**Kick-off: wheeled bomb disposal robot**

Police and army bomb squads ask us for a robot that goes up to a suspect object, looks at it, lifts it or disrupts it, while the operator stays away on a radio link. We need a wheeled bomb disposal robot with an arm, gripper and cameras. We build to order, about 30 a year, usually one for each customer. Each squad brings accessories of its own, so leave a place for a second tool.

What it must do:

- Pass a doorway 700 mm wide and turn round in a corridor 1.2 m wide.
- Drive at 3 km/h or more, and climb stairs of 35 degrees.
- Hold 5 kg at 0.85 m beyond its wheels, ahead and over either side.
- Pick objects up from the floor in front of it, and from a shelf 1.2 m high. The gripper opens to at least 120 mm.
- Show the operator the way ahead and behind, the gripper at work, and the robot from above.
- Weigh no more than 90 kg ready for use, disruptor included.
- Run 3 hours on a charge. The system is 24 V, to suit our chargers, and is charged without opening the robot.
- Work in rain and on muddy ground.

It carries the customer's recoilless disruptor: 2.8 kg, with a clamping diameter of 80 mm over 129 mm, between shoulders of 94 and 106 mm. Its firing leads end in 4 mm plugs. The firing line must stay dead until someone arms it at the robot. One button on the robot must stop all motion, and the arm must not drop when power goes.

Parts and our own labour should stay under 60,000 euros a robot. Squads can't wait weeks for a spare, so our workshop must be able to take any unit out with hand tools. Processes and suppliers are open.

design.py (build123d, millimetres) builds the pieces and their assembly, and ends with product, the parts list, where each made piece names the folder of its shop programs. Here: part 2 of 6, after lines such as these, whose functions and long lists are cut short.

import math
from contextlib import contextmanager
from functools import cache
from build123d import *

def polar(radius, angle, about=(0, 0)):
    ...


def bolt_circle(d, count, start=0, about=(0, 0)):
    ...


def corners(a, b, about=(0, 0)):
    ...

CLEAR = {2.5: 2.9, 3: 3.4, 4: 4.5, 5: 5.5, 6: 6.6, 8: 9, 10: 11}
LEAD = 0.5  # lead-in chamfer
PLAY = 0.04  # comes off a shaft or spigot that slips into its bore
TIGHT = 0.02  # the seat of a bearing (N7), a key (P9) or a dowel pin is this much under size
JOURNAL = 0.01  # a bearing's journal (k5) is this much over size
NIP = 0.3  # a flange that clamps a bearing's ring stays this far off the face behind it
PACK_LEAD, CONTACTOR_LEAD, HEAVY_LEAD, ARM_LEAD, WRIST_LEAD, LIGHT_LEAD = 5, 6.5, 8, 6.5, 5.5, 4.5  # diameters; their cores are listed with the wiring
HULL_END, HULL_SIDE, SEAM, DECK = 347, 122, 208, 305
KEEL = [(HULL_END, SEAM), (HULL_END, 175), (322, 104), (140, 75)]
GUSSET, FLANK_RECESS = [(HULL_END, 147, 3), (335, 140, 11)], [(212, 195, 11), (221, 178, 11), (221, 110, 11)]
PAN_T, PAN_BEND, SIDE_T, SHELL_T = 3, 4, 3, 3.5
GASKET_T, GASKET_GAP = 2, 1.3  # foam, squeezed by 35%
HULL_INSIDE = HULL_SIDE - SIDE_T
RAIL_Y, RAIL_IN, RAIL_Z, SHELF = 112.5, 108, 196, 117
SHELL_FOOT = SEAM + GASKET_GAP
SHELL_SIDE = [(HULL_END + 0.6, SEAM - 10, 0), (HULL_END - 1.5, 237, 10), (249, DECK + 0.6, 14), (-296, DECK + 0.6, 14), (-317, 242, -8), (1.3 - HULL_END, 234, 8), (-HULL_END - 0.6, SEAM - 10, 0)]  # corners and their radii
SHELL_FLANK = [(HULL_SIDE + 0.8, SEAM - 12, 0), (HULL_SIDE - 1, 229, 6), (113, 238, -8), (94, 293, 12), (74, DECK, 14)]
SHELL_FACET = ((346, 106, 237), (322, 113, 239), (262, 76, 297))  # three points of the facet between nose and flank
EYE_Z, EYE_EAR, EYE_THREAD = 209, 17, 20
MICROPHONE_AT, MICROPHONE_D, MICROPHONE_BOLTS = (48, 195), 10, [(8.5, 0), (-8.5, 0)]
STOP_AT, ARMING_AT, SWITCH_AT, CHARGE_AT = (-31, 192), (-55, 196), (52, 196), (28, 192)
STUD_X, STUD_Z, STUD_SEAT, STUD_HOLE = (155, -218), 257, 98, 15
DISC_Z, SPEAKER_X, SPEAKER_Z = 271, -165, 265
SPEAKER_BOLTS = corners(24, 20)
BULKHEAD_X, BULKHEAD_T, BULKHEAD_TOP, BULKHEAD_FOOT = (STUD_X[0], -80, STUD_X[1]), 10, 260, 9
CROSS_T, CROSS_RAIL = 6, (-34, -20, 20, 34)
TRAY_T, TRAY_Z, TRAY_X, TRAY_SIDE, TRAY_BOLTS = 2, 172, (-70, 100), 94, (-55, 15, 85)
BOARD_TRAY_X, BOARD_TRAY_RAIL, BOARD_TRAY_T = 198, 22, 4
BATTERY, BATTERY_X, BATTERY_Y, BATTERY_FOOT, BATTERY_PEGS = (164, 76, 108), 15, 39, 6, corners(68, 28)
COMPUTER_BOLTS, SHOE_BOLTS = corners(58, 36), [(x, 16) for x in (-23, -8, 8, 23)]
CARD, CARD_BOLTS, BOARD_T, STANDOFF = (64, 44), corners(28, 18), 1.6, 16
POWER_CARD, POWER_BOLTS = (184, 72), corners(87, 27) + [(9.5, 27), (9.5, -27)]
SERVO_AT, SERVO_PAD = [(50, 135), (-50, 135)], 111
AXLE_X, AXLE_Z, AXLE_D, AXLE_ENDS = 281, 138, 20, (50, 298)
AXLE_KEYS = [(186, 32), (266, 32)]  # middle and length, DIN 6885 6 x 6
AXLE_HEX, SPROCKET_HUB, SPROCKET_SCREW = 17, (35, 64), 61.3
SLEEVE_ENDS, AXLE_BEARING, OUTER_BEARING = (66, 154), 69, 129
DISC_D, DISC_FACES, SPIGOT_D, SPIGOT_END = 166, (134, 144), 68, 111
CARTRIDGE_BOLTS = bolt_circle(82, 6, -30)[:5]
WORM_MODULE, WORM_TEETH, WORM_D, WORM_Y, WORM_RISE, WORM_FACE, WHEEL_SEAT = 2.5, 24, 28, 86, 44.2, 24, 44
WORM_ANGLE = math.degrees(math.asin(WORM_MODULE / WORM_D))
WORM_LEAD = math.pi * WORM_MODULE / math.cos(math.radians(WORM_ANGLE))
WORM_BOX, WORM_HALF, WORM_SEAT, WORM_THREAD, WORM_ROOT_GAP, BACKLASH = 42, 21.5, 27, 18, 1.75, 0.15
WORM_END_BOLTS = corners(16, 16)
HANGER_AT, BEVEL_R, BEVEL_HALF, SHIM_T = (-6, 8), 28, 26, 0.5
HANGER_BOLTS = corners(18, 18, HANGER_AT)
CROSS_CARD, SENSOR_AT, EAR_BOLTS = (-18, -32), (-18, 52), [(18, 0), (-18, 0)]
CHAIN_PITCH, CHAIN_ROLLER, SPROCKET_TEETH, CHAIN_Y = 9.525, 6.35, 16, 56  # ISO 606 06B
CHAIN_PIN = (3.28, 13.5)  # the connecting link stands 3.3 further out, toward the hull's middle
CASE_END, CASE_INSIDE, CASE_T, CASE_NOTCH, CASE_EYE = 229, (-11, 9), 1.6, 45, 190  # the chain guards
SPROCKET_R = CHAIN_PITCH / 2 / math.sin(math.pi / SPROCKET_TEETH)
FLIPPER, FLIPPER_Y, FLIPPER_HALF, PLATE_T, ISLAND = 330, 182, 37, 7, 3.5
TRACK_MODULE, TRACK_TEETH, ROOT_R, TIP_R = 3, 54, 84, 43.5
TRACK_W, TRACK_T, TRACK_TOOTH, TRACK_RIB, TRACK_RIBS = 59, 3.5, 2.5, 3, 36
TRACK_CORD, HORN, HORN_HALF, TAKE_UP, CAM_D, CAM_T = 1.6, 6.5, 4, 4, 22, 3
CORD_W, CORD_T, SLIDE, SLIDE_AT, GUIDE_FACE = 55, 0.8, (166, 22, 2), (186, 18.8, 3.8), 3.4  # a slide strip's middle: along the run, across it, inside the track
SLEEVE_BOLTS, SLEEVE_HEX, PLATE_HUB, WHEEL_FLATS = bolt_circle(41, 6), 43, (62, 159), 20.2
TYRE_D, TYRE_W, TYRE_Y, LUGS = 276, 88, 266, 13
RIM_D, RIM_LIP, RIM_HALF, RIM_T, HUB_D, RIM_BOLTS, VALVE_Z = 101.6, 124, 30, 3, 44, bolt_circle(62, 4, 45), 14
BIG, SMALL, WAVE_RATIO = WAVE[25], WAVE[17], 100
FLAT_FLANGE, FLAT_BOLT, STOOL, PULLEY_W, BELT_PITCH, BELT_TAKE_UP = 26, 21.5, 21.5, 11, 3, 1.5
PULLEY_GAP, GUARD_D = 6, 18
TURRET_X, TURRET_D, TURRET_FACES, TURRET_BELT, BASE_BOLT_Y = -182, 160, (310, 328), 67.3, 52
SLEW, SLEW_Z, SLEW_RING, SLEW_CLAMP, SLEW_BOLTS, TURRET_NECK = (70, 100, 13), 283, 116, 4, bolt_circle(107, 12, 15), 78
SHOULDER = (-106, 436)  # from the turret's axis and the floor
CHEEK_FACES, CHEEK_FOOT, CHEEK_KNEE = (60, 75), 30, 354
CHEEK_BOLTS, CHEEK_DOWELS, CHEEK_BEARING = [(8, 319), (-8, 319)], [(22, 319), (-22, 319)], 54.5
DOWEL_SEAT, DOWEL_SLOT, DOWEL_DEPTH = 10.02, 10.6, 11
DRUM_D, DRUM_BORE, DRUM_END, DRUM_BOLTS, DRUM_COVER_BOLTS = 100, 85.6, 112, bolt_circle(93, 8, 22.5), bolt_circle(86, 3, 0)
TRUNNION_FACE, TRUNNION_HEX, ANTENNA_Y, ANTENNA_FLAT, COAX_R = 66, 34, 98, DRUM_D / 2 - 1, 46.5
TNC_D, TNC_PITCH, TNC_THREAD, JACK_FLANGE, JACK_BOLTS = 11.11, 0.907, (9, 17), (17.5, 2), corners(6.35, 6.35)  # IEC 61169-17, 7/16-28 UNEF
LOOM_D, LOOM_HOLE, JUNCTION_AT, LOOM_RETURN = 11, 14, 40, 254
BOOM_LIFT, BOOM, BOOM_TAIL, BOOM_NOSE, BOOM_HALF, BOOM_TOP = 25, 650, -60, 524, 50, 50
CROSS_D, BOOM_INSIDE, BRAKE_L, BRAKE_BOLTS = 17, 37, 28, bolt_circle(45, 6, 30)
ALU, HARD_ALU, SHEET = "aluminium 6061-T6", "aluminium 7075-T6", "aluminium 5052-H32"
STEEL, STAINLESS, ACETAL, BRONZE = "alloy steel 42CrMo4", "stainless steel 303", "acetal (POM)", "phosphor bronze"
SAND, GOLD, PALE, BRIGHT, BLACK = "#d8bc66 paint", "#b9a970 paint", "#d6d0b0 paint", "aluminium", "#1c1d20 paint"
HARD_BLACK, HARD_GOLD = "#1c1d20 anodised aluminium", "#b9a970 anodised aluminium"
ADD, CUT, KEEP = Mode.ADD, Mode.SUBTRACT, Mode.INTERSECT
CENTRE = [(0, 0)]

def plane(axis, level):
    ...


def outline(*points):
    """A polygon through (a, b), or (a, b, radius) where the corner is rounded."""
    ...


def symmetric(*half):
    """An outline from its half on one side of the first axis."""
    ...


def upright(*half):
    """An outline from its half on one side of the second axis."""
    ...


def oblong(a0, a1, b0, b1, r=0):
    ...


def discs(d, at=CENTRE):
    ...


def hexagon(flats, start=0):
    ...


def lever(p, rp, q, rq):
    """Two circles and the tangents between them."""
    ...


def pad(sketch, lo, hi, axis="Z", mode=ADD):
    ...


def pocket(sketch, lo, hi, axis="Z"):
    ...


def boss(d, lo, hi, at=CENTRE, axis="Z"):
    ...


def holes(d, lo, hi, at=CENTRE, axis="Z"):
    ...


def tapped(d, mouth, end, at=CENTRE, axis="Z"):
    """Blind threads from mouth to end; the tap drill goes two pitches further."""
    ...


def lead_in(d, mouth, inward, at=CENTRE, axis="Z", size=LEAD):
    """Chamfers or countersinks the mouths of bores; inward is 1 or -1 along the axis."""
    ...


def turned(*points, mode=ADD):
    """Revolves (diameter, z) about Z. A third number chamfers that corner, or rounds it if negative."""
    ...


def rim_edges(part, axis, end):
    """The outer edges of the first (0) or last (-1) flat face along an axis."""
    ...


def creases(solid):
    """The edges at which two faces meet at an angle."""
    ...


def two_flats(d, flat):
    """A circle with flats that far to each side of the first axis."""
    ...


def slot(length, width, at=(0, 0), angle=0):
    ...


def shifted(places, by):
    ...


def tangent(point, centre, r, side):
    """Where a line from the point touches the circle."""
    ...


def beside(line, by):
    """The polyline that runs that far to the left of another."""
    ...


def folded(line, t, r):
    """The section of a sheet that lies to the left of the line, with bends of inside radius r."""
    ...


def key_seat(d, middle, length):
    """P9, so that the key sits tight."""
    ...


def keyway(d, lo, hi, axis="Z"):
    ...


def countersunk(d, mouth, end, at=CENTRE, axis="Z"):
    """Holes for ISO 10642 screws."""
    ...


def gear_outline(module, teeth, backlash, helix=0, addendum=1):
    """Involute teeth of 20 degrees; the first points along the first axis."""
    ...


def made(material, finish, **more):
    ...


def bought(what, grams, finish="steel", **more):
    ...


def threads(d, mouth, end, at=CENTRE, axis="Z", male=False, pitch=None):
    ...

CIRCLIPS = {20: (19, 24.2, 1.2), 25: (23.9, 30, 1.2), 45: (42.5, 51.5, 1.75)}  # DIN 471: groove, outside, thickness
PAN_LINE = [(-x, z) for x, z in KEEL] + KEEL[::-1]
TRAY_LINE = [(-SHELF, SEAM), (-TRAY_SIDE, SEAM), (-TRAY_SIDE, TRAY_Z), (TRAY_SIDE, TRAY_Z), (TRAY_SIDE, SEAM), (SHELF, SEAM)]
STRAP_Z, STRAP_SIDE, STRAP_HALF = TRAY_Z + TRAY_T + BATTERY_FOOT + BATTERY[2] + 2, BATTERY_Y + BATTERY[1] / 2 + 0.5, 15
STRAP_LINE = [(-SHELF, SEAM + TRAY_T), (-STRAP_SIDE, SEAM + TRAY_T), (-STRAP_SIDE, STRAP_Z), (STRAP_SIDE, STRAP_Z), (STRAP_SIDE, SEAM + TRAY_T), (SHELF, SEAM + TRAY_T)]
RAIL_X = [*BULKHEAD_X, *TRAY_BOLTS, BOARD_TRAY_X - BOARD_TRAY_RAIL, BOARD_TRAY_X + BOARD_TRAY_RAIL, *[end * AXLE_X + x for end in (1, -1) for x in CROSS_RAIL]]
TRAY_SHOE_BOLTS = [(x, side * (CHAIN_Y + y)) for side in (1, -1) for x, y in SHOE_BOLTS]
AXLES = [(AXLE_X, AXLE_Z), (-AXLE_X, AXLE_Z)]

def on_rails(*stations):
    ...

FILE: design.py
def side_plate(side, bore=SPIGOT_D + 0.15):
    """The axles' bores are cut to size after welding, in line through both plates."""
    inner = beside(PAN_LINE, PAN_T + 0.3)
    (x0, z0), (x1, z1) = inner[4:6]
    pad_x = AXLE_X - 56
    with BuildPart() as part:
        pad(upright(KEEL[0], *GUSSET, *[(*p, PAN_BEND + PAN_T) for p in KEEL[2:]]), side * HULL_INSIDE, side * HULL_SIDE, "Y")
        pocket(upright(*FLANK_RECESS), side * (HULL_SIDE - 1), side * HULL_SIDE, "Y")
        for end in (1, -1):  # doublers round the axles, which also locate the pan
            points = [(pad_x, z0 + (z1 - z0) * (pad_x - x0) / (x1 - x0), 5), (*inner[5], 5), (*inner[6], 5), inner[7], (pad_x - 30, SEAM), (pad_x - 30, RAIL_Z), (pad_x, RAIL_Z, 11)]
            pad(outline(*[(end * p[0], *p[1:]) for p in points]), side * (HULL_INSIDE - SIDE_T), side * HULL_INSIDE, "Y")
        pad(oblong(inner[0][0], inner[7][0], RAIL_Z, SEAM), side * RAIL_IN, side * HULL_INSIDE, "Y")
        for x, z in SERVO_AT:  # pads that take the drives' heat
            pad(oblong(x - 33, x + 33, z - 23, z + 23, 5), side * SERVO_PAD, side * HULL_INSIDE, "Y")
            tapped(3, side * SERVO_PAD, side * (SERVO_PAD + 7), shifted(CARD_BOLTS, (x, z)), "Y")
        holes(bore, side * RAIL_IN, side * HULL_SIDE, AXLES, "Y")
        lead_in(bore, side * HULL_SIDE, -side, AXLES, "Y")
        holes(CLEAR[6], side * RAIL_IN, side * HULL_SIDE, [p for axle in AXLES for p in shifted(CARTRIDGE_BOLTS, axle)], "Y")
        holes(4, RAIL_Z, SEAM, [(x, side * RAIL_Y) for x in RAIL_X if abs(x) < pad_x - 15])
        tapped(4, SEAM, SEAM - 9.2, [(x, side * RAIL_Y) for x in RAIL_X if abs(x) >= pad_x - 15])
    return part.part


@made(ALU, SAND)
def make_left_side_plate():
    return side_plate(1)


@made(ALU, SAND)
def make_right_side_plate():
    return side_plate(-1)


@made(SHEET, SAND)
def make_belly_pan():
    with BuildPart() as part:
        pad(folded(PAN_LINE, PAN_T, PAN_BEND), -HULL_INSIDE, HULL_INSIDE, "Y")
        for end in (1, -1):
            boss(2 * EYE_EAR, end * (HULL_END - PAN_T), end * HULL_END, [(0, EYE_Z)], "X")
        holes(EYE_THREAD + 0.5, -HULL_END, HULL_END, [(0, EYE_Z)], "X")
        holes(MICROPHONE_D, HULL_END - PAN_T, HULL_END, [MICROPHONE_AT], "X")
        holes(3, HULL_END - PAN_T, HULL_END, shifted(MICROPHONE_BOLTS, MICROPHONE_AT), "X")
        holes(12, -HULL_END, PAN_T - HULL_END, [STOP_AT, ARMING_AT, SWITCH_AT, CHARGE_AT], "X")
    return part.part


def on_shell(z, nose):
    """A frame on the nose's slope or the left flank, at that height; its Z points out."""
    low, high = SHELL_SIDE[1:3] if nose else SHELL_FLANK[2:4]
    rise, run = high[1] - low[1], low[0] - high[0]
    out = low[0] - run * (z - low[1]) / rise
    return (Plane((out, 0, z), (0, 1, 0), (rise, 0, run)) if nose else Plane((SPEAKER_X, out, z), (1, 0, 0), (0, rise, run))).location


GRILLE = CENTRE + bolt_circle(13, 6) + bolt_circle(26, 10) + bolt_circle(39, 14)


def shell_section(rows, inset):
    return outline(*[(*p, row[2] and abs(row[2] - inset)) for p, row in zip(beside([row[:2] for row in rows], inset), rows)])


@cache
def shell_body(inset=0):
    """The shell's outside, or the room that lies that far inside it."""
    with BuildPart() as part:
        pad(shell_section(SHELL_SIDE, inset), -2 * HULL_SIDE, 2 * HULL_SIDE, "Y")
        pad(shell_section(SHELL_FLANK + [(-y, z, r) for y, z, r in SHELL_FLANK[::-1]], inset), -2 * HULL_END, 2 * HULL_END, "X", KEEP)
        for side in (1, -1):
            a, b, c = (Vector(x, side * y, z) for x, y, z in SHELL_FACET)
            split(bisect_by=Plane(a, z_dir=(b - a).cross(c - a) * side).offset(-inset - 1), keep=Keep.BOTTOM)
        fillet([edge for edge in creases(part.part) if edge.center().Z > SEAM - 5], 6 - inset)
    return part.part


@cache
def formed_shell():
    with BuildPart() as part:
        add(shell_body())
        add(shell_body(SHELL_T), mode=CUT)
        split(bisect_by=plane("Z", SHELL_FOOT))
    return part.part


NECK_HOLE, EAR_NOTCH, TAIL_FOOT, TAIL_GAP = TURRET_NECK + 6, 2 * (EYE_EAR + GASKET_GAP), 5, 1.45
TAIL_SEAM = [(TURRET_X, NECK_HOLE / 2, 0), (-283, 48, 10), (-291, 82, 12), (-318, 117.5, 12), (-HULL_END - 10, 117.5, 0)]  # seen from above
TAIL_BOLTS, TONGUE_END = [(0, WORM_Y), (0, -WORM_Y)], TURRET_X - 14


def tail_seam(inset):
    return [(*p, row[2]) for p, row in zip(beside([row[:2] for row in TAIL_SEAM], inset), TAIL_SEAM)]


@made("ABS", SAND)
def make_upper_shell():
    """Open at the tail: with its four studs out it slides forward from under the turret."""
    with BuildPart() as part:
        add(formed_shell())
        holes(EAR_NOTCH, 0, HULL_END + 1, [(0, EYE_Z)], "X")
        pocket(symmetric(*tail_seam(0)), SEAM, DECK + 1)
        holes(NECK_HOLE, DECK - 10, DECK, [(TURRET_X, 0)])
        holes(STUD_HOLE, -HULL_SIDE, HULL_SIDE, [(x, STUD_Z) for x in STUD_X], "Y")
        extrude(discs(16).moved(on_shell(DISC_Z, True)), 6, both=True, mode=CUT)
        extrude(discs(3.4, GRILLE + SPEAKER_BOLTS).moved(on_shell(SPEAKER_Z, False)), 5, both=True, mode=CUT)
    return part.part


@made("PA12", SAND)
def make_tail_cover():
    floor, wall, rest = SEAM + CROSS_T, 2 - HULL_END, SLEW_Z + SLEW[2] + SLEW_CLAMP
    with BuildPart() as part:
        add(formed_shell())
        pad(symmetric(*tail_seam(TAIL_GAP)), SEAM, DECK + 1, mode=KEEP)
        split(bisect_by=plane("X", TONGUE_END), keep=Keep.BOTTOM)
        for side in (1, -1):  # ribs stand on the cross plate, and their tips rest on the slewing bearing's clamp
            pad(outline((-315, 243), (-322, 239), (-322, floor), (-299, floor), (-290, 280, 12), (-250, 287), (-240, rest), (TONGUE_END - 26, rest), (TONGUE_END - 24, DECK - 2), (-288, DECK - 2), (-294, 300), (-297, 294)), side * 22, side * 26, "Y")
        holes(NECK_HOLE, DECK - 10, DECK, [(TURRET_X, 0)])
        holes(EAR_NOTCH, -HULL_END - 1, 0, [(0, EYE_Z)], "X")
        for _, y in TAIL_BOLTS:
            pad(outline((wall, floor), (6 - AXLE_X, floor), (6 - AXLE_X, floor + TAIL_FOOT), (-6 - AXLE_X, floor + TAIL_FOOT), (-14 - AXLE_X, floor + 13), (wall, floor + 13)), y - 8, y + 8, "Y")
        holes(CLEAR[4], floor, floor + TAIL_FOOT, shifted(TAIL_BOLTS, (-AXLE_X, 0)))
    return part.part


def tail_strip(side):
    with BuildPart() as part:
        add(formed_shell())
        pad(outline(*[(x, side * y, r) for x, y, r in tail_seam(TAIL_GAP) + tail_seam(TAIL_GAP - GASKET_T)[::-1]]), SEAM + GASKET_T, DECK + 1, mode=KEEP)
        split(bisect_by=plane("X", TONGUE_END), keep=Keep.BOTTOM)
    return part.part


@bought("self-adhesive EPDM foam strip, 2 mm", 1, "black rubber", material="foam")
def make_left_tail_strip():
    return tail_strip(1)


@bought("self-adhesive EPDM foam strip, 2 mm", 1, "black rubber", material="foam")
def make_right_tail_strip():
    return tail_strip(-1)


@made("foam", "black rubber")
def make_hull_gasket():
    start, width = EYE_EAR, 4
    with BuildPart() as part:
        pad(upright((HULL_END - width, HULL_SIDE - width, 4), (HULL_END - width, start), (HULL_END, start), (HULL_END, HULL_SIDE, 2)), 0, GASKET_T)
    return part.part


@made("foam", "black rubber")
def make_ear_gasket():
    with BuildPart() as part:
        boss(2 * (EYE_EAR + GASKET_T), 0, PAN_T)
        holes(2 * EYE_EAR, 0, PAN_T)
        pocket(oblong(-20, 20, -20, SEAM + GASKET_T - EYE_Z), 0, PAN_T)
    return part.part


@bought("rubber sleeve 12 x 15.6 x 11", 2, "black rubber", material="rubber EPDM")
def make_stud_sleeve():
    """Seals a stud in the shell, squeezed by 20%."""
    with BuildPart() as part:
        turned((11.8, 0), (15.6, 0, 0.6), (15.6, 11), (11.8, 11, 0.3))
    return part.part


@made(STAINLESS, "stainless steel", threads=threads(6, -2, -9, male=True))
def make_side_stud():
    with BuildPart() as part:
        turned((0, -9), (6, -9, 0.7), (6, -2), (4.6, -2), (4.6, 0), (12, 0, 0.3), (12, 18), (0, 18))
        pad(lever((0, 0), 9, (14, 0), 4), 18, 22)
        holes(6.5, 19, 22)
    return part.part


def bulkhead(studs):
    """An arch from rail to rail; the one without ears for the studs lets the loudspeaker pass as the shell slides."""
    foot = SEAM + BULKHEAD_FOOT
    haunch = [(STUD_SEAT, 248), (STUD_SEAT, 265, 2), (78, 265), (66, BULKHEAD_TOP, 12)] if studs else [(100, 234, 12), (78, BULKHEAD_TOP, 12)]
    with BuildPart() as part:
        pad(upright((86, 233, 20), (90, SEAM), (SHELF, SEAM), (SHELF, foot), (104, foot, 3.5), *haunch, (30, BULKHEAD_TOP), (27, BULKHEAD_TOP - 6, 3.5)), -BULKHEAD_T / 2, BULKHEAD_T / 2, "X")
        holes(CLEAR[4], SEAM, foot, on_rails(0))
        tapped(5, BULKHEAD_TOP, BULKHEAD_TOP - 11.5, [(0, BASE_BOLT_Y), (0, -BASE_BOLT_Y)])
        for side in (1, -1) if studs else ():
            tapped(6, side * STUD_SEAT, side * (STUD_SEAT - 11), [(0, STUD_Z)], "Y")
    return part.part


@made(ALU, BRIGHT, threads=[t for side in (1, -1) for t in threads(6, side * STUD_SEAT, side * (STUD_SEAT - 11), [(0, STUD_Z)], "Y")])
def make_bulkhead():
    return bulkhead(True)


@made(ALU, BRIGHT)
def make_middle_bulkhead():
    return bulkhead(False)


@made(HARD_ALU, BRIGHT)
def make_cross_plate():
    """Spans the hull above an axle; a travel motor hangs from it."""
    with BuildPart() as part:
        pad(oblong(-44, 41, -SHELF, SHELF, 4), 0, CROSS_T)
        pocket(oblong(20, 33, -56, 56, 5.5), 0, CROSS_T)
        holes(24, 0, CROSS_T, [CROSS_CARD])
        holes(CLEAR[4], 0, CROSS_T, on_rails(*CROSS_RAIL))
        holes(CLEAR[5], 0, CROSS_T, HANGER_BOLTS)
        holes(3, 0, CROSS_T, shifted([p[::-1] for p in CARD_BOLTS], CROSS_CARD) + shifted(EAR_BOLTS, SENSOR_AT))
        holes(4, 0, CROSS_T, TAIL_BOLTS)
    return part.part


@made(SHEET, BRIGHT)
def make_battery_tray():
    with BuildPart() as part:
        pad(folded(TRAY_LINE, TRAY_T, TRAY_T), *TRAY_X, "X")
        holes(CLEAR[4], SEAM, SEAM + TRAY_T, on_rails(*TRAY_BOLTS))
        holes(7, TRAY_Z, TRAY_Z + TRAY_T, [p for side in (1, -1) for p in shifted(BATTERY_PEGS, (BATTERY_X, side * BATTERY_Y))])
        holes(CLEAR[3], TRAY_Z, TRAY_Z + TRAY_T, COMPUTER_BOLTS + TRAY_SHOE_BOLTS)
    return part.part


@made(SHEET, BRIGHT)
def make_battery_strap():
    with BuildPart() as part:
        pad(folded(STRAP_LINE, TRAY_T, TRAY_T), -STRAP_HALF, STRAP_HALF, "X")
        holes(CLEAR[4], SEAM, SEAM + 2 * TRAY_T, on_rails(0))
    return part.part


@bought("self-adhesive foam pad 140 x 25 x 3", 2, "black rubber", material="foam")
def make_strap_pad():
    with BuildPart() as part:  # squeezed to 2
        pad(oblong(-12.5, 12.5, -70, 70), -3, 0)
    return part.part


@made(SHEET, BRIGHT)
def make_board_tray():
    with BuildPart() as part:
        pad(oblong(-32, 32, -SHELF, SHELF, 4), 0, BOARD_TRAY_T)
        pocket(oblong(-17, 17, -100, 100, 8), 0, BOARD_TRAY_T)
        for x, y in on_rails(BOARD_TRAY_RAIL, -BOARD_TRAY_RAIL):
            pocket(slot(10 + CLEAR[4], CLEAR[4], (x, y + math.copysign(5, y)), 90), 0, BOARD_TRAY_T)
        holes(3, 0, BOARD_TRAY_T, [p[::-1] for p in POWER_BOLTS])
    return part.part


# ---------------------------------------------------------------- travel drive
TRAVEL_MOTOR = "brushless gear motor 24 V 250 W, planetary and bevel gearbox 60:1, with brake and encoder"


@bought(TRAVEL_MOTOR, 1700, "blackened steel", threads=threads(5, BEVEL_R, BEVEL_R - 11, HANGER_BOLTS))
def make_travel_motor():
    with BuildPart() as part:
        pad(outline((-32, BEVEL_R), (-32, -BEVEL_R), (BEVEL_R, -BEVEL_R, 26), (BEVEL_R, BEVEL_R, 8)), HANGER_AT[1] - BEVEL_HALF, HANGER_AT[1] + BEVEL_HALF, "Y")
        for d, lo, hi in ((52, -100, -32), (48, -170, -100), (44, -198, -170)):  # gearhead, motor, brake with encoder
            boss(d, lo, hi, [(HANGER_AT[1], 0)], "X")
        holes(AXLE_D + 0.1, 10, HANGER_AT[1] + BEVEL_HALF, axis="Y")
        holes(5, BEVEL_R - 11, BEVEL_R, HANGER_BOLTS)
    return part.part


@bought(TRAVEL_MOTOR, 100)
def make_travel_motor_shaft():
    """Its hexagon floats in the sprocket with 0.2 of play, so that it passes torque and no side load."""
    with BuildPart() as part:
        boss(AXLE_D, 10.1, SPROCKET_HUB[0] - 0.5)
        pad(hexagon(AXLE_HEX - 0.2, 30), SPROCKET_HUB[0] - 0.5, AXLE_ENDS[0] - 0.5)
        chamfer(rim_edges(part, Axis.Z, -1), LEAD)
    return part.part


def hanger(height):
    x, y = HANGER_AT
    with BuildPart() as part:
        pad(oblong(x - 23, x + 23, y - 23, y + 23, 5), 0, height)
        holes(39, 0, height, [HANGER_AT])
        holes(CLEAR[5], 0, height, HANGER_BOLTS)
    return part.part


@made(ALU, BRIGHT)
def make_motor_hanger():
    return hanger(SEAM - AXLE_Z - BEVEL_R - SHIM_T)


@made("stainless steel 304", "stainless steel")
def make_motor_shim():
    """Its thickness is chosen at fitting, to bring the motor level with the axle."""
    return hanger(SHIM_T)


@bought("hardened sprocket 06B, 16 teeth, hexagon bore 17", 130, threads=threads(4, -16, -AXLE_HEX / 2, [(0, SPROCKET_SCREW)], "X"))
def make_sprocket():
    with BuildPart() as part:
        boss(2 * SPROCKET_R + 3.5, CHAIN_Y - 2.6, CHAIN_Y + 2.6)
        holes(CHAIN_ROLLER + 0.1, CHAIN_Y - 3, CHAIN_Y + 3, bolt_circle(2 * SPROCKET_R, SPROCKET_TEETH))
        boss(32, *SPROCKET_HUB)
        pocket(hexagon(AXLE_HEX, 30), *SPROCKET_HUB)
        holes(4, -16, 0, [(0, SPROCKET_SCREW)], "X")
    return part.part


@bought("roller chain 06B, 134 links", 500, "blackened steel")
def make_chain():
    links = round(2 * AXLE_X / CHAIN_PITCH)
    rollers = [(AXLE_X * (2 * k / links - 1), side * SPROCKET_R) for k in range(1, links) for side in (1, -1)]
    rollers += [polar(end * SPROCKET_R, 360 * k / SPROCKET_TEETH - 90, (end * AXLE_X, 0)) for k in range(SPROCKET_TEETH // 2 + 1) for end in (1, -1)]
    with BuildPart() as part:
        for side in (1, -1):
            pad(slot(2 * (AXLE_X + SPROCKET_R + 4), 2 * (SPROCKET_R + 4)), side * 2.9, side * 5.5)
        pocket(slot(2 * (AXLE_X + SPROCKET_R - 4), 2 * (SPROCKET_R - 4)), -6, 6)
        boss(CHAIN_ROLLER, -2.9, 2.9, rollers)
        boss(CHAIN_PIN[0], -CHAIN_PIN[1] / 2, CHAIN_PIN[1] / 2, rollers)
    return part.part

@made(ACETAL, "white plastic")
def make_chain_shoe():
    """Its rib, ramped at both ends, runs on the rollers between the inner plates; nothing stands beside the pins or the connecting link. Shims above it take up wear."""
    pins = AXLE_Z + SPROCKET_R - TRAY_Z + CASE_T
    face, rollers, rail = pins + 4.6, pins + CHAIN_ROLLER / 2 + 0.05, -9
    with BuildPart() as part:
        pad(oblong(-30, 30, -2.7, 21), face, 0)
        pad(upright((30, face), (19, rollers)), -2.7, 2.7, "Y")
        pad(oblong(-30, 30, 11, 21), rail, face)
        holes(3, rail, 0, SHOE_BOLTS)
    return part.part


def chain_guard(notched):
    """Half a tunnel over both runs of a chain, from the battery tray down to the belly pan. Y counts outward from the chain."""
    (near, far), roof = CASE_INSIDE, TRAY_Z - CASE_T
    keel = beside(PAN_LINE, PAN_T + 1)[4:6]
    with BuildPart() as part:
        pad(outline((0.2, TRAY_Z), (0.2, keel[0][1]), *keel, (keel[1][0], TRAY_Z)) & oblong(0, CASE_END, 0, SEAM), near - CASE_T, far + CASE_T, "Y")
        pocket(oblong(0, CASE_END, near, far), 0, roof)
        pocket(oblong(0, 30.5, far, far + CASE_T), roof - 10, roof)  # passes the shoe
        pad(oblong(0.2, 30, far, 21), roof, TRAY_Z)
        holes(CLEAR[3], roof, TRAY_Z, SHOE_BOLTS[2:])
        pad(oblong(near - CASE_T, far + CASE_T, TRAY_Z, CASE_EYE + 10), CASE_END - 6, CASE_END, "X")  # an eye holds the leads from nose or tail above the sprocket
        pocket(oblong(near + 1, far - 1, CASE_EYE - 7, CASE_EYE + 7, 3), CASE_END - 6, CASE_END, "X")
        if notched:
            pocket(slot(2 * HEAVY_LEAD + 2, HEAVY_LEAD + 2, (CASE_NOTCH, keel[0][1]), 90), near - CASE_T, far + CASE_T, "Y")  # holds the travel motor's lead down on the pan
    return part.part


@made("PA12", "black plastic")
def make_notched_chain_guard():
    return chain_guard(True)


@made("PA12", "black plastic")
def make_plain_chain_guard():
    with BuildPart() as part:
        mirror(chain_guard(False), Plane.YZ)
    return part.part


# ---------------------------------------------------------------- axles and flipper drives
@made(ALU, SAND)
def make_axle_cartridge():
    """Its spigot passes through the side plate and centres the worm housing."""
    back, front = DISC_FACES
    seat, spigot = 58 - TIGHT, SPIGOT_D - PLAY
    with BuildPart() as part:
        turned((60, SPIGOT_END, LEAD), (spigot, SPIGOT_END, 1), (spigot, HULL_SIDE), (94, HULL_SIDE), (94, back), (DISC_D, back, -3), (DISC_D, front, LEAD),
               (DISC_D - 7, front), (DISC_D - 7, back + 3), (70, back + 3), (70, front), (62, front, LEAD), (62, front - 5), (55, front - 5), (55, OUTER_BEARING + 7),
               (seat, OUTER_BEARING + 7), (seat, OUTER_BEARING), (60, OUTER_BEARING - 2))
        holes(CLEAR[6], HULL_SIDE, front, CARTRIDGE_BOLTS)
    return part.part


@made(HARD_ALU, HARD_BLACK)
def make_flipper_sleeve():
    """Its hexagon, 9 deep in the inner plate, drives the flipper: a drop that gives 180 N m presses the flats' edges with 92 MPa, without the screws' friction."""
    (start, end), seat, shoulder = SLEEVE_ENDS, 32 - TIGHT, WORM_Y + WORM_FACE / 2
    groove, _, clip = CIRCLIPS[45]
    with BuildPart() as part:
        turned((seat, start, LEAD), (40 - PLAY / 2, start, LEAD), (40 - PLAY / 2, start + 7), (WHEEL_SEAT, start + 7, 0.3), (WHEEL_SEAT, shoulder), (45, shoulder), (45, OUTER_BEARING - clip - 0.1),
               (groove, OUTER_BEARING - clip - 0.1), (groove, OUTER_BEARING), (45 + JOURNAL, OUTER_BEARING), (45 + JOURNAL, OUTER_BEARING + 7), (50, OUTER_BEARING + 7, LEAD), (50, end, LEAD),
               (seat, end, LEAD), (seat, end - 7), (29, end - 7), (29, AXLE_BEARING + 10), (seat, AXLE_BEARING + 10))
        for side in (1, -1):
            pocket(oblong(-20, 20, side * WHEEL_FLATS, side * 30), start, shoulder)
        pocket(discs(60) - drive_hexagon(SLEEVE_HEX - PLAY), FLIPPER_Y - FLIPPER_HALF - 0.2, end)
        tapped(4, end, end - 8.5, SLEEVE_BOLTS)
    return part.part


PULLEY_HALF = 16
AXLE_COLLAR = FLIPPER_Y - PULLEY_HALF


@made(STEEL, "blackened steel", threads=threads(10, AXLE_ENDS[1], AXLE_ENDS[1] - 20))
def make_axle():
    start, end = AXLE_ENDS
    groove, _, clip = CIRCLIPS[20]
    with BuildPart() as part:
        turned((0, start), (AXLE_D, start, 1), (AXLE_D, AXLE_BEARING - clip - 0.1), (groove, AXLE_BEARING - clip - 0.1), (groove, AXLE_BEARING), (AXLE_D + JOURNAL, AXLE_BEARING),
               (AXLE_D + JOURNAL, SLEEVE_ENDS[1]), (24, SLEEVE_ENDS[1]), (24, AXLE_COLLAR), (AXLE_D, AXLE_COLLAR), (AXLE_D, end, 1), (0, end))
        tapped(10, end, end - 20)
        pocket(discs(2 * AXLE_D) - hexagon(AXLE_HEX - PLAY, 30), start, SPROCKET_HUB[1])
        for middle, length in AXLE_KEYS:
            key_seat(AXLE_D, middle, length)
    return part.part


WORM_SET = "matched worm gear set, module 2.5, 24:1: case-hardened and ground worm, throated wheel of aluminium bronze"


@bought(WORM_SET, 260, "bronze")
def make_worm_wheel():
    """At 65 N m its teeth carry 2.2 kN, two at a time: 60 MPa at their roots."""
    half = WORM_FACE / 2
    pitch_r = WORM_TEETH * WORM_LEAD / 2 / math.pi
    twist = math.degrees(WORM_FACE * math.tan(math.radians(WORM_ANGLE)) / pitch_r)
    with BuildPart() as part:
        teeth = gear_outline(WORM_MODULE, WORM_TEETH, BACKLASH, WORM_ANGLE, 1.35).face().moved(Pos(Z=-half) * Rot(Z=-twist / 2))
        add(Solid.extrude_linear_with_rotation(teeth, (0, 0, -half), (0, 0, WORM_FACE), twist))
        Torus(WORM_RISE, WORM_D / 2 - WORM_MODULE, rotation=(0, 0, 180 / WORM_TEETH), mode=CUT)  # the throat
        pocket(two_flats(WHEEL_SEAT - TIGHT, WHEEL_FLATS), -half, half)
    return part.part


@bought(WORM_SET, 240)
def make_worm():
    tip, root, end = WORM_D / 2 + WORM_MODULE, WORM_D / 2 - 1.25 * WORM_MODULE, WORM_SEAT + 11
    flare = (tip + 0.5 - root) * math.tan(math.radians(20))
    with BuildPart() as part:  # one start, right hand
        half = [(15 - JOURNAL, end, LEAD), (15 - JOURNAL, WORM_SEAT), (20, WORM_SEAT), (20, WORM_THREAD), (2 * tip, WORM_THREAD)]
        turned((0, end), *half, *[(p[0], -p[1], *p[2:]) for p in half[::-1]], (0, -end))
        pocket(oblong(-5.2, 5.2, -2.51, 2.51), -end, 10 - end)  # takes the motor's tang
        section = symmetric((root, WORM_ROOT_GAP / 2), (tip + 0.5, WORM_ROOT_GAP / 2 + flare)).moved(Plane.XZ.location).face()
        groove = Solid.sweep(section, Wire([Edge.make_helix(WORM_LEAD, WORM_LEAD, root)]), is_frenet=True)
        for turn in range(-3, 3):
            add(groove.moved(Pos(Z=turn * WORM_LEAD)), mode=CUT)
    return part.part


@made(ALU, BRIGHT)
def make_worm_housing():
    """A closed case, packed with grease. It holds the sleeve's inner bearing, so that the wheel runs between two."""
    back, face, axis = WORM_Y - WORM_HALF, HULL_INSIDE - SIDE_T, (WORM_Y, WORM_RISE)
    flange = WORM_Y + WORM_HALF
    with BuildPart() as part:
        boss(SPIGOT_D + 4, back, face, axis="Y")
        pad(upright((SPIGOT_D / 2 + 2, 0), (SPIGOT_D / 2 + 2, WORM_RISE - WORM_HALF, 5.5), (WORM_BOX, WORM_RISE - WORM_HALF), (WORM_BOX, WORM_RISE + WORM_HALF)), back, flange, "Y")
        pad(upright((14, -32), (40.5, -25, 4), (41, 25, 4), (5, 48, 4)), flange, face, "Y")
        holes(SPIGOT_D, SLEEVE_ENDS[0] + 7, face, axis="Y")
        lead_in(SPIGOT_D, face, -1, axis="Y")
        holes(52 - TIGHT, SLEEVE_ENDS[0], face, axis="Y")
        holes(48, back, face, axis="Y")
        holes(6, flange, face, CARTRIDGE_BOLTS[::4], "Y")
        tapped(6, face, face - 11, CARTRIDGE_BOLTS[1:4], "Y")
        holes(35, -WORM_BOX, WORM_BOX, [axis], "X")
        for end in (1, -1):
            lead_in(35, end * WORM_BOX, -end, [axis], "X")
            tapped(4, end * WORM_BOX, end * (WORM_BOX - 9), shifted(WORM_END_BOLTS, axis), "X")
    return part.part


@made(ALU, BRIGHT)
def make_worm_cover():
    with BuildPart() as part:
        pad(oblong(-21, 21, -21, 21, 4), 0, 4)
        turned((29, 0), (29, -4), (35 - PLAY, -4, LEAD), (35 - PLAY, 0))
        holes(CLEAR[4], 0, 4, WORM_END_BOLTS)
    return part.part


FLIPPER_MOTOR = "brushless gear motor 24 V 100 W, planetary 33:1, with shaft seal, brake and multi-turn encoder"


@bought(FLIPPER_MOTOR, 540, "blackened steel")
def make_flipper_motor():
    with BuildPart() as part:
        pad(oblong(-21, 21, -21, 21, 4), -4, 0)
        turned((0, -116), (30, -116, 1), (30, -88), (36, -88), (36, -42), (35, -41), (36, -40), (36, 0), (35 - PLAY, 0), (35 - PLAY, 4, LEAD), (29, 4), (29, 2), (0, 2))
        holes(10.1, -12, 2)
        holes(CLEAR[4], -4, 0, WORM_END_BOLTS)
    return part.part


@bought(FLIPPER_MOTOR, 13)
def make_flipper_motor_shaft():
    with BuildPart() as part:
        boss(10, -11.9, 3.5)
        pad(two_flats(10, 2.5), 3.5, 13.5)
    return part.part


# ---------------------------------------------------------------- flippers; Z counts from a flipper's middle
TAPER = math.asin((ROOT_R - TIP_R) / FLIPPER)
PLATE_IN = FLIPPER_HALF - PLATE_T
RECESS, GUIDE_PEGS = [(113, 56, 8), (277, 29, 8)], [(166, 52.5), (166, -52.5)]


def flank(x, inset):
    """Half the flipper's height at x, that far inside the track."""
    return (ROOT_R - inset - x * math.sin(TAPER)) / math.cos(TAPER)


def horn_groove(radius):
    floor, half = 2 * (radius - HORN - 0.5), HORN_HALF + 0.5
    turned((floor, -half), (2 * radius + 2, -half), (2 * radius + 2, half), (floor, half), mode=CUT)


def flipper_plate(side):
    face, back, top = side * FLIPPER_HALF, side * PLATE_IN, side * (PLATE_IN - ISLAND)
    with BuildPart() as part:
        pad(lever((0, 0), ROOT_R, (FLIPPER, 0), TIP_R), back, face)
        chamfer(rim_edges(part, Axis.Z, -(side > 0)), 1.5)
        pad(symmetric((109, flank(109, 6.3), 5), (301, flank(301, 6.3), 5)), top, back)  # keys the track guide
        pocket(symmetric(*RECESS), top if side > 0 else face - side * 8.5, face)
        chamfer(part.faces().sort_by(Axis.Z)[-(side > 0)].inner_wires()[0].edges(), 1.5)
        turned((58, back), (156, back), (156, back + side * 5), (58, back + side * 5), mode=CUT)
        pocket(outline((FLIPPER - 28, -38, 6), (FLIPPER + 37, -35, 33), (FLIPPER + 37, 35, 33), (FLIPPER - 28, 38, 6)), back, back + side * 4)
        boss(38, back, face, [(FLIPPER, 0)])
        holes(5.5, top, top + side * 5, GUIDE_PEGS)
        pocket(slot(10.1 + 2 * TAKE_UP, 10.1, (FLIPPER, 0)), back, face)  # the tip axle slides here
        pocket(slot(CAM_D + 0.1 + 2 * TAKE_UP, CAM_D + 0.1, (FLIPPER, 0), 90), face - side * (CAM_T + 0.1), face)  # and the tip washer's cam here
        if side > 0:
            boss(42, top, back)
            holes(28, top, back)
            holes(32 - TIGHT, back, face)
            lead_in(32 - TIGHT, face, -1)
        else:
            hub = PLATE_HUB[1] - FLIPPER_Y
            boss(PLATE_HUB[0], face, hub)
            pocket(drive_hexagon(SLEEVE_HEX), face, SLEEVE_ENDS[1] - FLIPPER_Y)
            holes(28, face, hub)
            holes(CLEAR[4], face, hub, SLEEVE_BOLTS)
    return part.part


@made(ALU, "#cbbd7a paint")
def make_inner_flipper_plate():
    return flipper_plate(-1)


@made(ALU, "#cbbd7a paint")
def make_outer_flipper_plate():
    return flipper_plate(1)


def slide_strip(play=0):
    """Its ends and its inner edge are bevelled to dovetails."""
    length, width, t = (size / 2 for size in SLIDE)
    with BuildPart() as part:
        pad(outline((-width - t - play, -t), (width + play, -t), (width + play, t), (t - width - play, t)), -2 * length, 2 * length, "X")
        pad(upright((length + t + play, -t), (length - t + play, t)), -2 * width, 2 * width, "Y", KEEP)
    return part.part


@made("HDPE", "black plastic")
def make_slide_strip():
    """The track's teeth run on it with a friction of 0.3, so that a stair of 35 degrees asks 27 N m a side. A flipper plate shuts it in."""
    return slide_strip()


def slide_places():
    along, across, inset = SLIDE_AT
    for run in (1, -1):
        out, forward = Vector(math.sin(TAPER), run * math.cos(TAPER)), Vector(math.cos(TAPER), -run * math.sin(TAPER))
        for side in (Vector(0, 0, 1), Vector(0, 0, -1)):
            yield Plane(forward * along + out * (ROOT_R - inset) + side * across, side.cross(out), out).location


@made("PA12", "#cbbd7a paint")
def make_track_guide():
    """Spaces the plates, carries the slide strips under both runs of the track and lines the flipper's deep outer recess."""
    with BuildPart() as part:
        pad(symmetric((105.7, flank(105.7, GUIDE_FACE), 3), (283, flank(283, GUIDE_FACE), 2)), -PLATE_IN, PLATE_IN)
        pocket(symmetric((108.7, flank(108.7, 7.5), 4), (280, flank(280, 7.5), 4)), -PLATE_IN, PLATE_IN)
        for x, y in GUIDE_PEGS:
            pad(oblong(x - 1.5, x + 1.5, y, y + math.copysign(6, y)), -PLATE_IN, PLATE_IN)
        for side in (1, -1):  # channels for the track's horns
            pad(outline(*[(x, side * flank(x, inset)) for x, inset in ((107, 7), (282, 7), (282, HORN + 3), (107, HORN + 3))]), -HORN_HALF - 3, HORN_HALF + 3)
            pocket(outline(*[(x, side * flank(x, inset)) for x, inset in ((100, 0), (290, 0), (290, HORN + 0.7), (100, HORN + 0.7))]), -HORN_HALF - 1, HORN_HALF + 1)
        for side in (1, -1):
            pocket(symmetric((108.7, flank(108.7, 6)), (290, flank(290, 6))), side * (PLATE_IN - ISLAND - 0.3), side * PLATE_IN)
        boss(5.2, -PLATE_IN, PLATE_IN, GUIDE_PEGS)
        add([slide_strip(0.3).moved(place) for place in slide_places()], mode=CUT)
    return part.part


PULLEY_HUB = (-PULLEY_HALF, PLATE_IN)


def track_pulley(toothed):
    lo, hi = PULLEY_HUB
    with BuildPart() as part:
        pad(gear_outline(TRACK_MODULE, TRACK_TEETH, BACKLASH) if toothed else discs(2 * ROOT_R), -PULLEY_HALF, PULLEY_HALF)
        holes(148, -PULLEY_HALF, PULLEY_HALF)
        turned((AXLE_D + 0.02, lo, LEAD), (149, lo), (149, lo + 4), (32, lo + 4), (32, hi - 5), (24, hi - 5), (24, hi), (AXLE_D + 0.02, hi))
        holes(38, lo, lo + 4, bolt_circle(96, 6))
        horn_groove(ROOT_R)
        if toothed:
            keyway(AXLE_D, lo, hi)
    return part.part


@made(ALU, HARD_BLACK)
def make_track_pulley():
    return track_pulley(True)


IDLER_HALF = 26


@made(ACETAL, "black plastic")
def make_idler():
    d, seat = 2 * (TIP_R - TRACK_TOOTH), 24 - 3 * TIGHT
    with BuildPart() as part:
        half = [(21, IDLER_HALF - 5), (seat, IDLER_HALF - 5), (seat, IDLER_HALF, LEAD), (d, IDLER_HALF, 1)]
        turned(*half, *[(p[0], -p[1], *p[2:]) for p in half[::-1]])
        holes(19, -IDLER_HALF, IDLER_HALF, bolt_circle(48.5, 6))
        horn_groove(TIP_R)
    return part.part


@made(STAINLESS, "stainless steel")
def make_tip_axle():
    end = FLIPPER_HALF - 0.5
    with BuildPart() as part:
        half = [(0, end), (10, end, LEAD), (10, PLATE_IN), (15 + JOURNAL, PLATE_IN, 0.3), (15 + JOURNAL, IDLER_HALF - 5), (17, IDLER_HALF - 5)]
        turned(*half, *[(p[0], -p[1], *p[2:]) for p in half[::-1]])
        for side in (1, -1):
            tapped(6, side * end, side * (end - 14))
    return part.part


@made(STAINLESS, "stainless steel")
def make_tip_washer():
    """Turned with a pin spanner, the cam on its back pushes the tip axle out and tensions the track; its screw then clamps it."""
    with BuildPart() as part:
        turned((0, 0), (36, 0), (36, 4, 1.5), (0, 4))
        boss(CAM_D, -CAM_T, 0, [(0, TAKE_UP)])
        holes(10.1, -CAM_T, 0)
        countersunk(6, 4, 0)
        holes(3.2, 0, 4, [(0, -12)])
    return part.part


@bought("endless open-weave aramid belt carcass 55 x 0.8, 1076 long, dipped for rubber, 20 kN", 40, "#c8b040 plastic", material="fabric")
def make_track_cord():
    """Carries the track's pull: the peak of 700 N stretches it by 0.15%."""
    outer, inner = TRACK_CORD + CORD_T / 2, TRACK_CORD - CORD_T / 2
    with BuildPart() as part:
        pad(lever((0, 0), ROOT_R + outer, (FLIPPER, 0), TIP_R + outer), -CORD_W / 2, CORD_W / 2)
        pocket(lever((0, 0), ROOT_R + inner, (FLIPPER, 0), TIP_R + inner), -CORD_W / 2, CORD_W / 2)
    return part.part


@made("rubber NR", "black rubber")
def make_track():
    with BuildPart() as part:
        add(corded_track())
        add(make_track_cord(), mode=CUT)
    return part.part


@cache
def corded_track():
    """Rubber and cord together, as they leave the mould."""
    wrap = math.pi / 2 + TAPER
    run = FLIPPER * math.cos(TAPER)
    root, tip = ROOT_R + TRACK_CORD, TIP_R + TRACK_CORD
    half_length = root * wrap + run + tip * (math.pi - wrap)

    def station(s):
        """A place on the track's inner face, s along the cords from its rearmost point; its X points outward."""
        side, s = math.copysign(1, s), abs(s)
        straight = min(max(s - root * wrap, 0), run)
        turn = min(s, root * wrap) / root + max(s - root * wrap - run, 0) / tip
        angle = side * (180 - math.degrees(turn))
        return Location(polar(ROOT_R + (TIP_R - ROOT_R) * straight / run, angle, (FLIPPER * straight / run, 0)), angle)

    pitch = 2 * math.pi * root / TRACK_TEETH  # along the cords, which keep their length as the track bends
    count = round(half_length / pitch)
    teeth = [station((k + 0.5) * pitch) for k in range(-count, count)]
    with BuildPart() as part:
        with BuildSketch():
            add(lever((0, 0), ROOT_R + TRACK_T, (FLIPPER, 0), TIP_R + TRACK_T))
            add(lever((0, 0), ROOT_R, (FLIPPER, 0), TIP_R), mode=CUT)
            with Locations(*teeth):
                Polygon((1, -3), (1, 3), (-TRACK_TOOTH, 1.8), (-TRACK_TOOTH, -1.8), align=None)
            with Locations(*[station(half_length * (2 * k / TRACK_RIBS - 1)) for k in range(TRACK_RIBS)]):
                Polygon((2, 4.5), (2, -4.5), (TRACK_T + TRACK_RIB, -3), (TRACK_T + TRACK_RIB, 3), align=None)
            with Locations(*[station((k + 2) * pitch) for k in range(-count, count, 4)]):  # left by the mould's noses, over which the cord is stretched on the pitch line
                Rectangle(2 * TRACK_CORD - CORD_T + 0.04, 1.5, mode=CUT)
        extrude(amount=TRACK_W / 2, both=True)
        with BuildSketch():  # a guide horn on each tooth
            with Locations(*teeth):
                Polygon((1, -4.2), (1, 4.2), (-HORN, 2.5), (-HORN, -2.5), align=None)
        extrude(amount=HORN_HALF, both=True)
    return part.part


# ---------------------------------------------------------------- wheels
@cache
def tyre_lug():
    half = TYRE_W / 2
    with BuildPart() as part:
        turned((TYRE_D - 24, -11), (TYRE_D, -11), (TYRE_D, half, -11), (196, half - 3), (214, half - 6), (TYRE_D - 32, 25), (TYRE_D - 23, 10))
        pad(outline((31, -1), (20, -10), (-14, 25), (-21, half + 1), (-6, half + 1), (-1, 32)), -TYRE_D, -60, "X", KEEP)
    return part.part


@bought("lugged tyre 3.50-4 with tube", 1000, "black rubber", material="rubber NR")
def make_tyre():
    half, crown = TYRE_W / 2 - 1.5, TYRE_D - 17
    with BuildPart() as part:
        wall = [(RIM_D - 0.4, RIM_HALF), (RIM_LIP + 1, RIM_HALF), (RIM_LIP + 22, half, -14), (crown, half, -36)]
        turned(*wall, *[(p[0], -p[1], *p[2:]) for p in wall[::-1]])
        air = [(RIM_D - 4, RIM_HALF - 8), (RIM_LIP + 6, RIM_HALF - 8), (RIM_LIP + 28, half - 7), (crown - 14, half - 7, -31)]
        turned(*air, *[(p[0], -p[1], *p[2:]) for p in air[::-1]], mode=CUT)
        add([tyre_lug().moved(Rot(Z=360 * k / LUGS)) for k in range(LUGS)])
        add([tyre_lug().mirror(Plane.XY).moved(Rot(Z=360 * (k + 0.5) / LUGS)) for k in range(LUGS)])
    return part.part


@bought("angled tube valve with cap", 8, "black rubber", material="rubber NR")
def make_valve():
    with BuildPart() as part:
        boss(8.5, RIM_D / 2 - 16, RIM_D / 2, [(0, VALVE_Z)], "X")
        boss(6, VALVE_Z, VALVE_Z + 20, [(RIM_D / 2 - 12, 0)])
        boss(9, VALVE_Z + 20, VALVE_Z + 29, [(RIM_D / 2 - 12, 0)])
    return part.part


@made(ALU, BLACK)
def make_rim_half():
    with BuildPart() as part:  # bead seat for 4 inch tyres
        turned((HUB_D, 0, LEAD), (RIM_D, 0, 1), (RIM_D, RIM_HALF), (RIM_LIP, RIM_HALF, -1), (RIM_LIP, RIM_HALF + RIM_T, -1.5), (RIM_D - 5, RIM_HALF + RIM_T, -4), (RIM_D - 5, RIM_T, -5), (HUB_D, RIM_T))
        holes(CLEAR[6], 0, RIM_T, RIM_BOLTS)
        holes(8.2, RIM_D / 2 - 5, RIM_D / 2, [(0, VALVE_Z)], "X")
    return part.part


HUB_ENDS = (FLIPPER_Y + FLIPPER_HALF, AXLE_ENDS[1] + 1)


@made(ALU, BLACK)
def make_wheel_hub():
    lo, hi = HUB_ENDS
    seat = TYRE_Y - RIM_T
    with BuildPart() as part:
        turned((AXLE_D + 0.02, lo, LEAD), (24, lo), (24, lo + 2), (34, lo + 2, 1), (34, seat - 9), (76, seat - 9, LEAD), (76, seat, LEAD), (HUB_D - PLAY, seat), (HUB_D - PLAY, hi, 1), (AXLE_D + 0.02, hi))
        holes(6, seat - 9, seat, RIM_BOLTS)
        keyway(AXLE_D, lo, hi)
    return part.part


@made("stainless steel 304", "stainless steel")
def make_wheel_washer():
    with BuildPart() as part:
        boss(50, 0, 3)
        holes(10.5, 0, 3)
    return part.part


@made(STEEL, "blackened steel", threads=threads(10, -3, -20, male=True))
def make_wheel_bolt():
    with BuildPart() as part:
        turned((0, -20), (10, -20, 1), (10, -3), (7.8, -3), (7.8, 0), (23, 0), (23, 16, 1), (0, 16))
        for side in (1, -1):
            pocket(oblong(-12, 12, side * 9.5, side * 12), 7, 16)  # 19 mm spanner
    return part.part


# ---------------------------------------------------------------- turret and shoulder
def reducer_seat(unit, face, back, at=(0, 0), axis="Z"):
    """The pilot bore and screw holes by which a wall holds a reducer's case."""
    holes(unit["pilot"], face, back, [at], axis)
    lead_in(unit["pilot"], face, math.copysign(1, back - face), [at], axis)
    holes(CLEAR[unit["case_m"]], face, back, shifted(unit["case_bolts"], at), axis)


def motor_seat(face, back, at, axis, bolt=FLAT_BOLT, m=3, bore=23 + 2 * BELT_TAKE_UP):
    """The bore is wider than the motor's pilot, so that the motor slides in its slots to tension the belt."""
    holes(bore, face, back, [at], axis)
    lead_in(bore, face, math.copysign(1, back - face), [at], axis)
    holes(m, face, back, corners(bolt, bolt, at), axis)


BASE_BOLTS = [(x - TURRET_X, side * BASE_BOLT_Y) for x in BULKHEAD_X[1:] for side in (1, -1)]


@made(HARD_ALU, BRIGHT)
def make_turret_base():
    """Its ring wall takes the arm's tilting moment from the slewing bearing, past the reducer."""
    low = SLEW_Z - BULKHEAD_TOP - BIG["wall"]
    top, half, stool = low + SLEW[2] - NIP, SLEW_RING / 2 + 1, corners(FLAT_BOLT, FLAT_BOLT, (TURRET_BELT, 0))
    with BuildPart() as part:
        pad(symmetric((-half, half, 24), (109, half, 4)), -BIG["wall"], 0)
        with BuildSketch():
            Circle(SLEW_RING / 2)
            for side in (1, -1):
                add(oblong(0, 109, side * 36, side * 41))
            fillet([v for v in vertices() if v.X < SLEW_RING / 2 - 1], 5.5)
        extrude(amount=top)
        pocket(oblong(66, 109, -half, half), 16, top)
        holes(92, 0, top)
        holes(SLEW[1], low, top)
        lead_in(SLEW[1], top, -1)
        tapped(4, top, top - 9, SLEW_BOLTS)
        reducer_seat(BIG, 0, -BIG["wall"])
        holes(3, -BIG["wall"], 0, stool[:2])
        tapped(3, -BIG["wall"], 1, stool[2:])
        holes(CLEAR[5], -BIG["wall"], 0, BASE_BOLTS)
    return part.part


@made(HARD_ALU, BRIGHT)
def make_slew_clamp():
    """Bears on the bearing's split outer ring only, which stands proud of the base."""
    with BuildPart() as part:
        boss(SLEW_RING + 2, 0, SLEW_CLAMP)
        holes(92, 0, SLEW_CLAMP)
        countersunk(4, SLEW_CLAMP, 0, SLEW_BOLTS)
    return part.part


TURRET_SEAT = BULKHEAD_TOP + BIG["wall"] + BIG["face"]
HUB_TOP, TURRET_HEADS = TURRET_SEAT + 5, TURRET_SEAT + 14
CAP_HEIGHT, TURRET_CAP_BOLTS = 12, bolt_circle(34, 2, 60)


@made(HARD_ALU, BRIGHT)
def make_turret_hub():
    """Journal of the slewing bearing, whose static moment rating is 1160 N m; the arm asks 260."""
    d, _, width = SLEW
    with BuildPart() as part:
        turned((BIG["out"] + 2, SLEW_Z - 2.5, LEAD), (TURRET_NECK, SLEW_Z - 2.5), (TURRET_NECK, SLEW_Z), (d + JOURNAL, SLEW_Z), (d + JOURNAL, SLEW_Z + width - 1), (d - 2, SLEW_Z + width), (d - 2, HUB_TOP, LEAD),
               (BIG["mouth"], HUB_TOP), (BIG["mouth"], TURRET_SEAT), (BIG["out"], TURRET_SEAT), (BIG["out"], TURRET_SEAT - 2), (BIG["out"] + 2, TURRET_SEAT - 4))
        holes(CLEAR[6], TURRET_SEAT, HUB_TOP, BIG["out_bolts"])
    return part.part


@made(ALU, PALE)
def make_turret_plate():
    """It stays clear of the hub's top, so that its screws clamp the bearing's inner ring between its skirt and the hub's shoulder."""
    low, top = TURRET_FACES
    recess, skirt = SLEW[0] - 2 + PLAY, SLEW_Z + SLEW[2]
    with BuildPart() as part:
        turned((BIG["bore"], HUB_TOP + NIP), (recess, HUB_TOP + NIP), (recess, skirt, LEAD), (TURRET_NECK, skirt, LEAD), (TURRET_NECK, low), (TURRET_D, low, LEAD), (TURRET_D, top, 1.5), (BIG["bore"], top, LEAD))
        for side in (1, -1):
            pocket(oblong(-CHEEK_FOOT - 0.2, CHEEK_FOOT + 0.2, side * CHEEK_FACES[0], side * TURRET_D), low, top)
            holes(7, low, top, [(x * (CHEEK_FOOT + 0.2), side * (CHEEK_FACES[0] + 3.5)) for x in (1, -1)])  # corner reliefs
            tapped(8, side * CHEEK_FACES[0], side * (CHEEK_FACES[0] - 16), CHEEK_BOLTS, "Y")
            holes(10 - TIGHT, side * CHEEK_FACES[0], side * (CHEEK_FACES[0] - 14), CHEEK_DOWELS, "Y")
            add([Solid.make_cone(4.98, 0, 3.1, Plane((x, side * (CHEEK_FACES[0] - 14), z), z_dir=(0, -side, 0))) for x, z in CHEEK_DOWELS], mode=CUT)  # the drill's point
            pocket(symmetric((side * 44, 52, 7), (side * 72, 18, 7)), low, top - 4)
        holes(CLEAR[6], HUB_TOP, top, BIG["out_bolts"])
        holes(10.5, TURRET_HEADS, top, BIG["out_bolts"])
        tapped(3, top, top - 8, TURRET_CAP_BOLTS)
    return part.part


@made("PA12", "black plastic")
def make_turret_cap():
    """Hides the plate's screws and leads the arm's cable out; its tube keeps the cable off the spinning wave generator."""
    end = BULKHEAD_TOP - PULLEY_GAP - PULLEY_W - 1 - TURRET_FACES[1]
    with BuildPart() as part:
        turned((16.6, end, LEAD), (BIG["bore"] - 1.2, end), (BIG["bore"] - 1.2, -20), (BIG["bore"] - 0.3, -18), (BIG["bore"] - 0.3, 0), (58, 0), (58, CAP_HEIGHT, -7), (LOOM_HOLE, CAP_HEIGHT), (LOOM_HOLE, CAP_HEIGHT - 4), (16.6, CAP_HEIGHT - 4))
        pocket(oblong(-30, 0, -4, 4), -1, 7)  # the antennas' leads, potted with silicone
        holes(CLEAR[3], 0, CAP_HEIGHT, TURRET_CAP_BOLTS)
        holes(6.5, 6, CAP_HEIGHT, TURRET_CAP_BOLTS)
    return part.part


def turret_cheek(side):
    inside, outside = (side * y for y in CHEEK_FACES)
    low, top = TURRET_FACES
    knee, heel = (CHEEK_FOOT, CHEEK_KNEE), (-CHEEK_FOOT, top + 6)
    with BuildPart() as part:
        pad(outline((CHEEK_FOOT, low), (*knee, 8), tangent(knee, SHOULDER, DRUM_D / 2, 1), SHOULDER, tangent(heel, SHOULDER, DRUM_D / 2, -1), (*heel, 9), (-CHEEK_FOOT, low)), inside, outside, "Y")
        boss(DRUM_D, inside, outside, [SHOULDER], "Y")
        boss(84, side * CHEEK_BEARING, inside, [SHOULDER], "Y")
        boss(DRUM_BORE - PLAY, outside, outside + side * 2, [SHOULDER], "Y")  # centres the drum
        holes(74, side * CHEEK_BEARING, outside + side * 2, [SHOULDER], "Y")
        holes(78 - TIGHT, side * CHEEK_BEARING, side * (CHEEK_BEARING + 10), [SHOULDER], "Y")
        lead_in(78 - TIGHT, side * CHEEK_BEARING, side, [SHOULDER], "Y")
        holes(DOWEL_SEAT, inside, inside + side * DOWEL_DEPTH, CHEEK_DOWELS[:1], "Y")  # two dowels take the arm's moment, 3 kN each
        pocket(slot(DOWEL_SLOT, DOWEL_SEAT, CHEEK_DOWELS[1]), inside, inside + side * DOWEL_DEPTH, "Y")  # the second is free along the line of the two
        holes(CLEAR[4], inside, outside, shifted(DRUM_BOLTS, SHOULDER), "Y")
        holes(2.8, inside, outside, shifted([(0, COAX_R)], SHOULDER), "Y")
        pocket(slot(12, 4.2, shifted([polar(3.9, -8, (0, COAX_R))], SHOULDER)[0], -8), inside, inside + side * 5, "Y")  # the antenna's lead turns here
        holes(CLEAR[8], inside, outside, CHEEK_BOLTS, "Y")
        holes(14, outside - side * 8, outside, CHEEK_BOLTS, "Y")
    return part.part


@made(ALU, PALE)
def make_left_turret_cheek():
    return turret_cheek(1)


@made(ALU, PALE)
def make_right_turret_cheek():
    return turret_cheek(-1)


DRUM_FLOOR = TRUNNION_FACE + BIG["face"]

@made(ALU, PALE)
def make_shoulder_drum():
    mouth = CHEEK_FACES[1]
    with BuildPart() as part:
        turned((DRUM_BORE, mouth, LEAD), (DRUM_D, mouth, LEAD), (DRUM_D, DRUM_END, LEAD), (BIG["pilot"], DRUM_END), (BIG["pilot"], DRUM_FLOOR, LEAD), (DRUM_BORE, DRUM_FLOOR))
        holes(CLEAR[5], DRUM_FLOOR, DRUM_END, BIG["case_bolts"])
        holes(9.5, DRUM_END - 5.5, DRUM_END, BIG["case_bolts"])
        tapped(4, mouth, mouth + 11.5, DRUM_BOLTS)
        tapped(3, DRUM_END, DRUM_END - 6, DRUM_COVER_BOLTS)
        pocket(oblong(-15, 15, ANTENNA_Y - 9, ANTENNA_Y + 9), ANTENNA_FLAT, DRUM_D, "Y")
        pocket(slot(10.5, 7, (0, ANTENNA_Y - 1.75), 90), 42, ANTENNA_FLAT, "Y")  # room for the jack's elbow and ferrule
        tapped(2.5, ANTENNA_FLAT, ANTENNA_FLAT - 4.7, shifted(JACK_BOLTS, (0, ANTENNA_Y)), "Y")
        holes(2.8, mouth, ANTENNA_Y, [(0, COAX_R)])  # the antenna's lead
    return part.part


@made(ALU, PALE)
def make_drum_cover():
    with BuildPart() as part:
        turned((0, 0), (DRUM_D, 0), (DRUM_D, 3, 1.5), (0, 3))
        countersunk(3, 3, 0, DRUM_COVER_BOLTS)
    return part.part


@made(HARD_ALU, BRIGHT)
def make_trunnion():
    """Runs in the cheek's bearing and bolts to a reducer's output; its hexagon drives the boom, and holds a bearing of the cross shaft."""
    inside, bore, spigot, seat = BOOM_INSIDE + 1, CROSS_D + 2, BIG["mouth"] - PLAY, 26 - TIGHT / 2
    with BuildPart() as part:
        turned((0, BOOM_HALF), (66, BOOM_HALF, LEAD), (66, CHEEK_BEARING), (60 + JOURNAL, CHEEK_BEARING), (60 + JOURNAL, TRUNNION_FACE, LEAD), (spigot, TRUNNION_FACE), (spigot, TRUNNION_FACE + 3, LEAD), (0, TRUNNION_FACE + 3))
        pad(drive_hexagon(TRUNNION_HEX - PLAY), inside, BOOM_HALF)
        chamfer(rim_edges(part, Axis.Z, 0), LEAD)
        turned((0, inside), (27, inside), (seat, inside + LEAD), (seat, inside + 5), (23, inside + 5), (bore, inside + 7), (bore, TRUNNION_FACE + 3), (0, TRUNNION_FACE + 3), mode=CUT)
        holes(CLEAR[6], BOOM_HALF, TRUNNION_FACE, BIG["out_bolts"])
        holes(10.5, BOOM_HALF, TRUNNION_FACE - 7, BIG["out_bolts"])
    return part.part


def drive_hexagon(flats):
    return outline(*[(*p, 3.5) for p in bolt_circle(flats / math.cos(math.pi / 6), 6)])
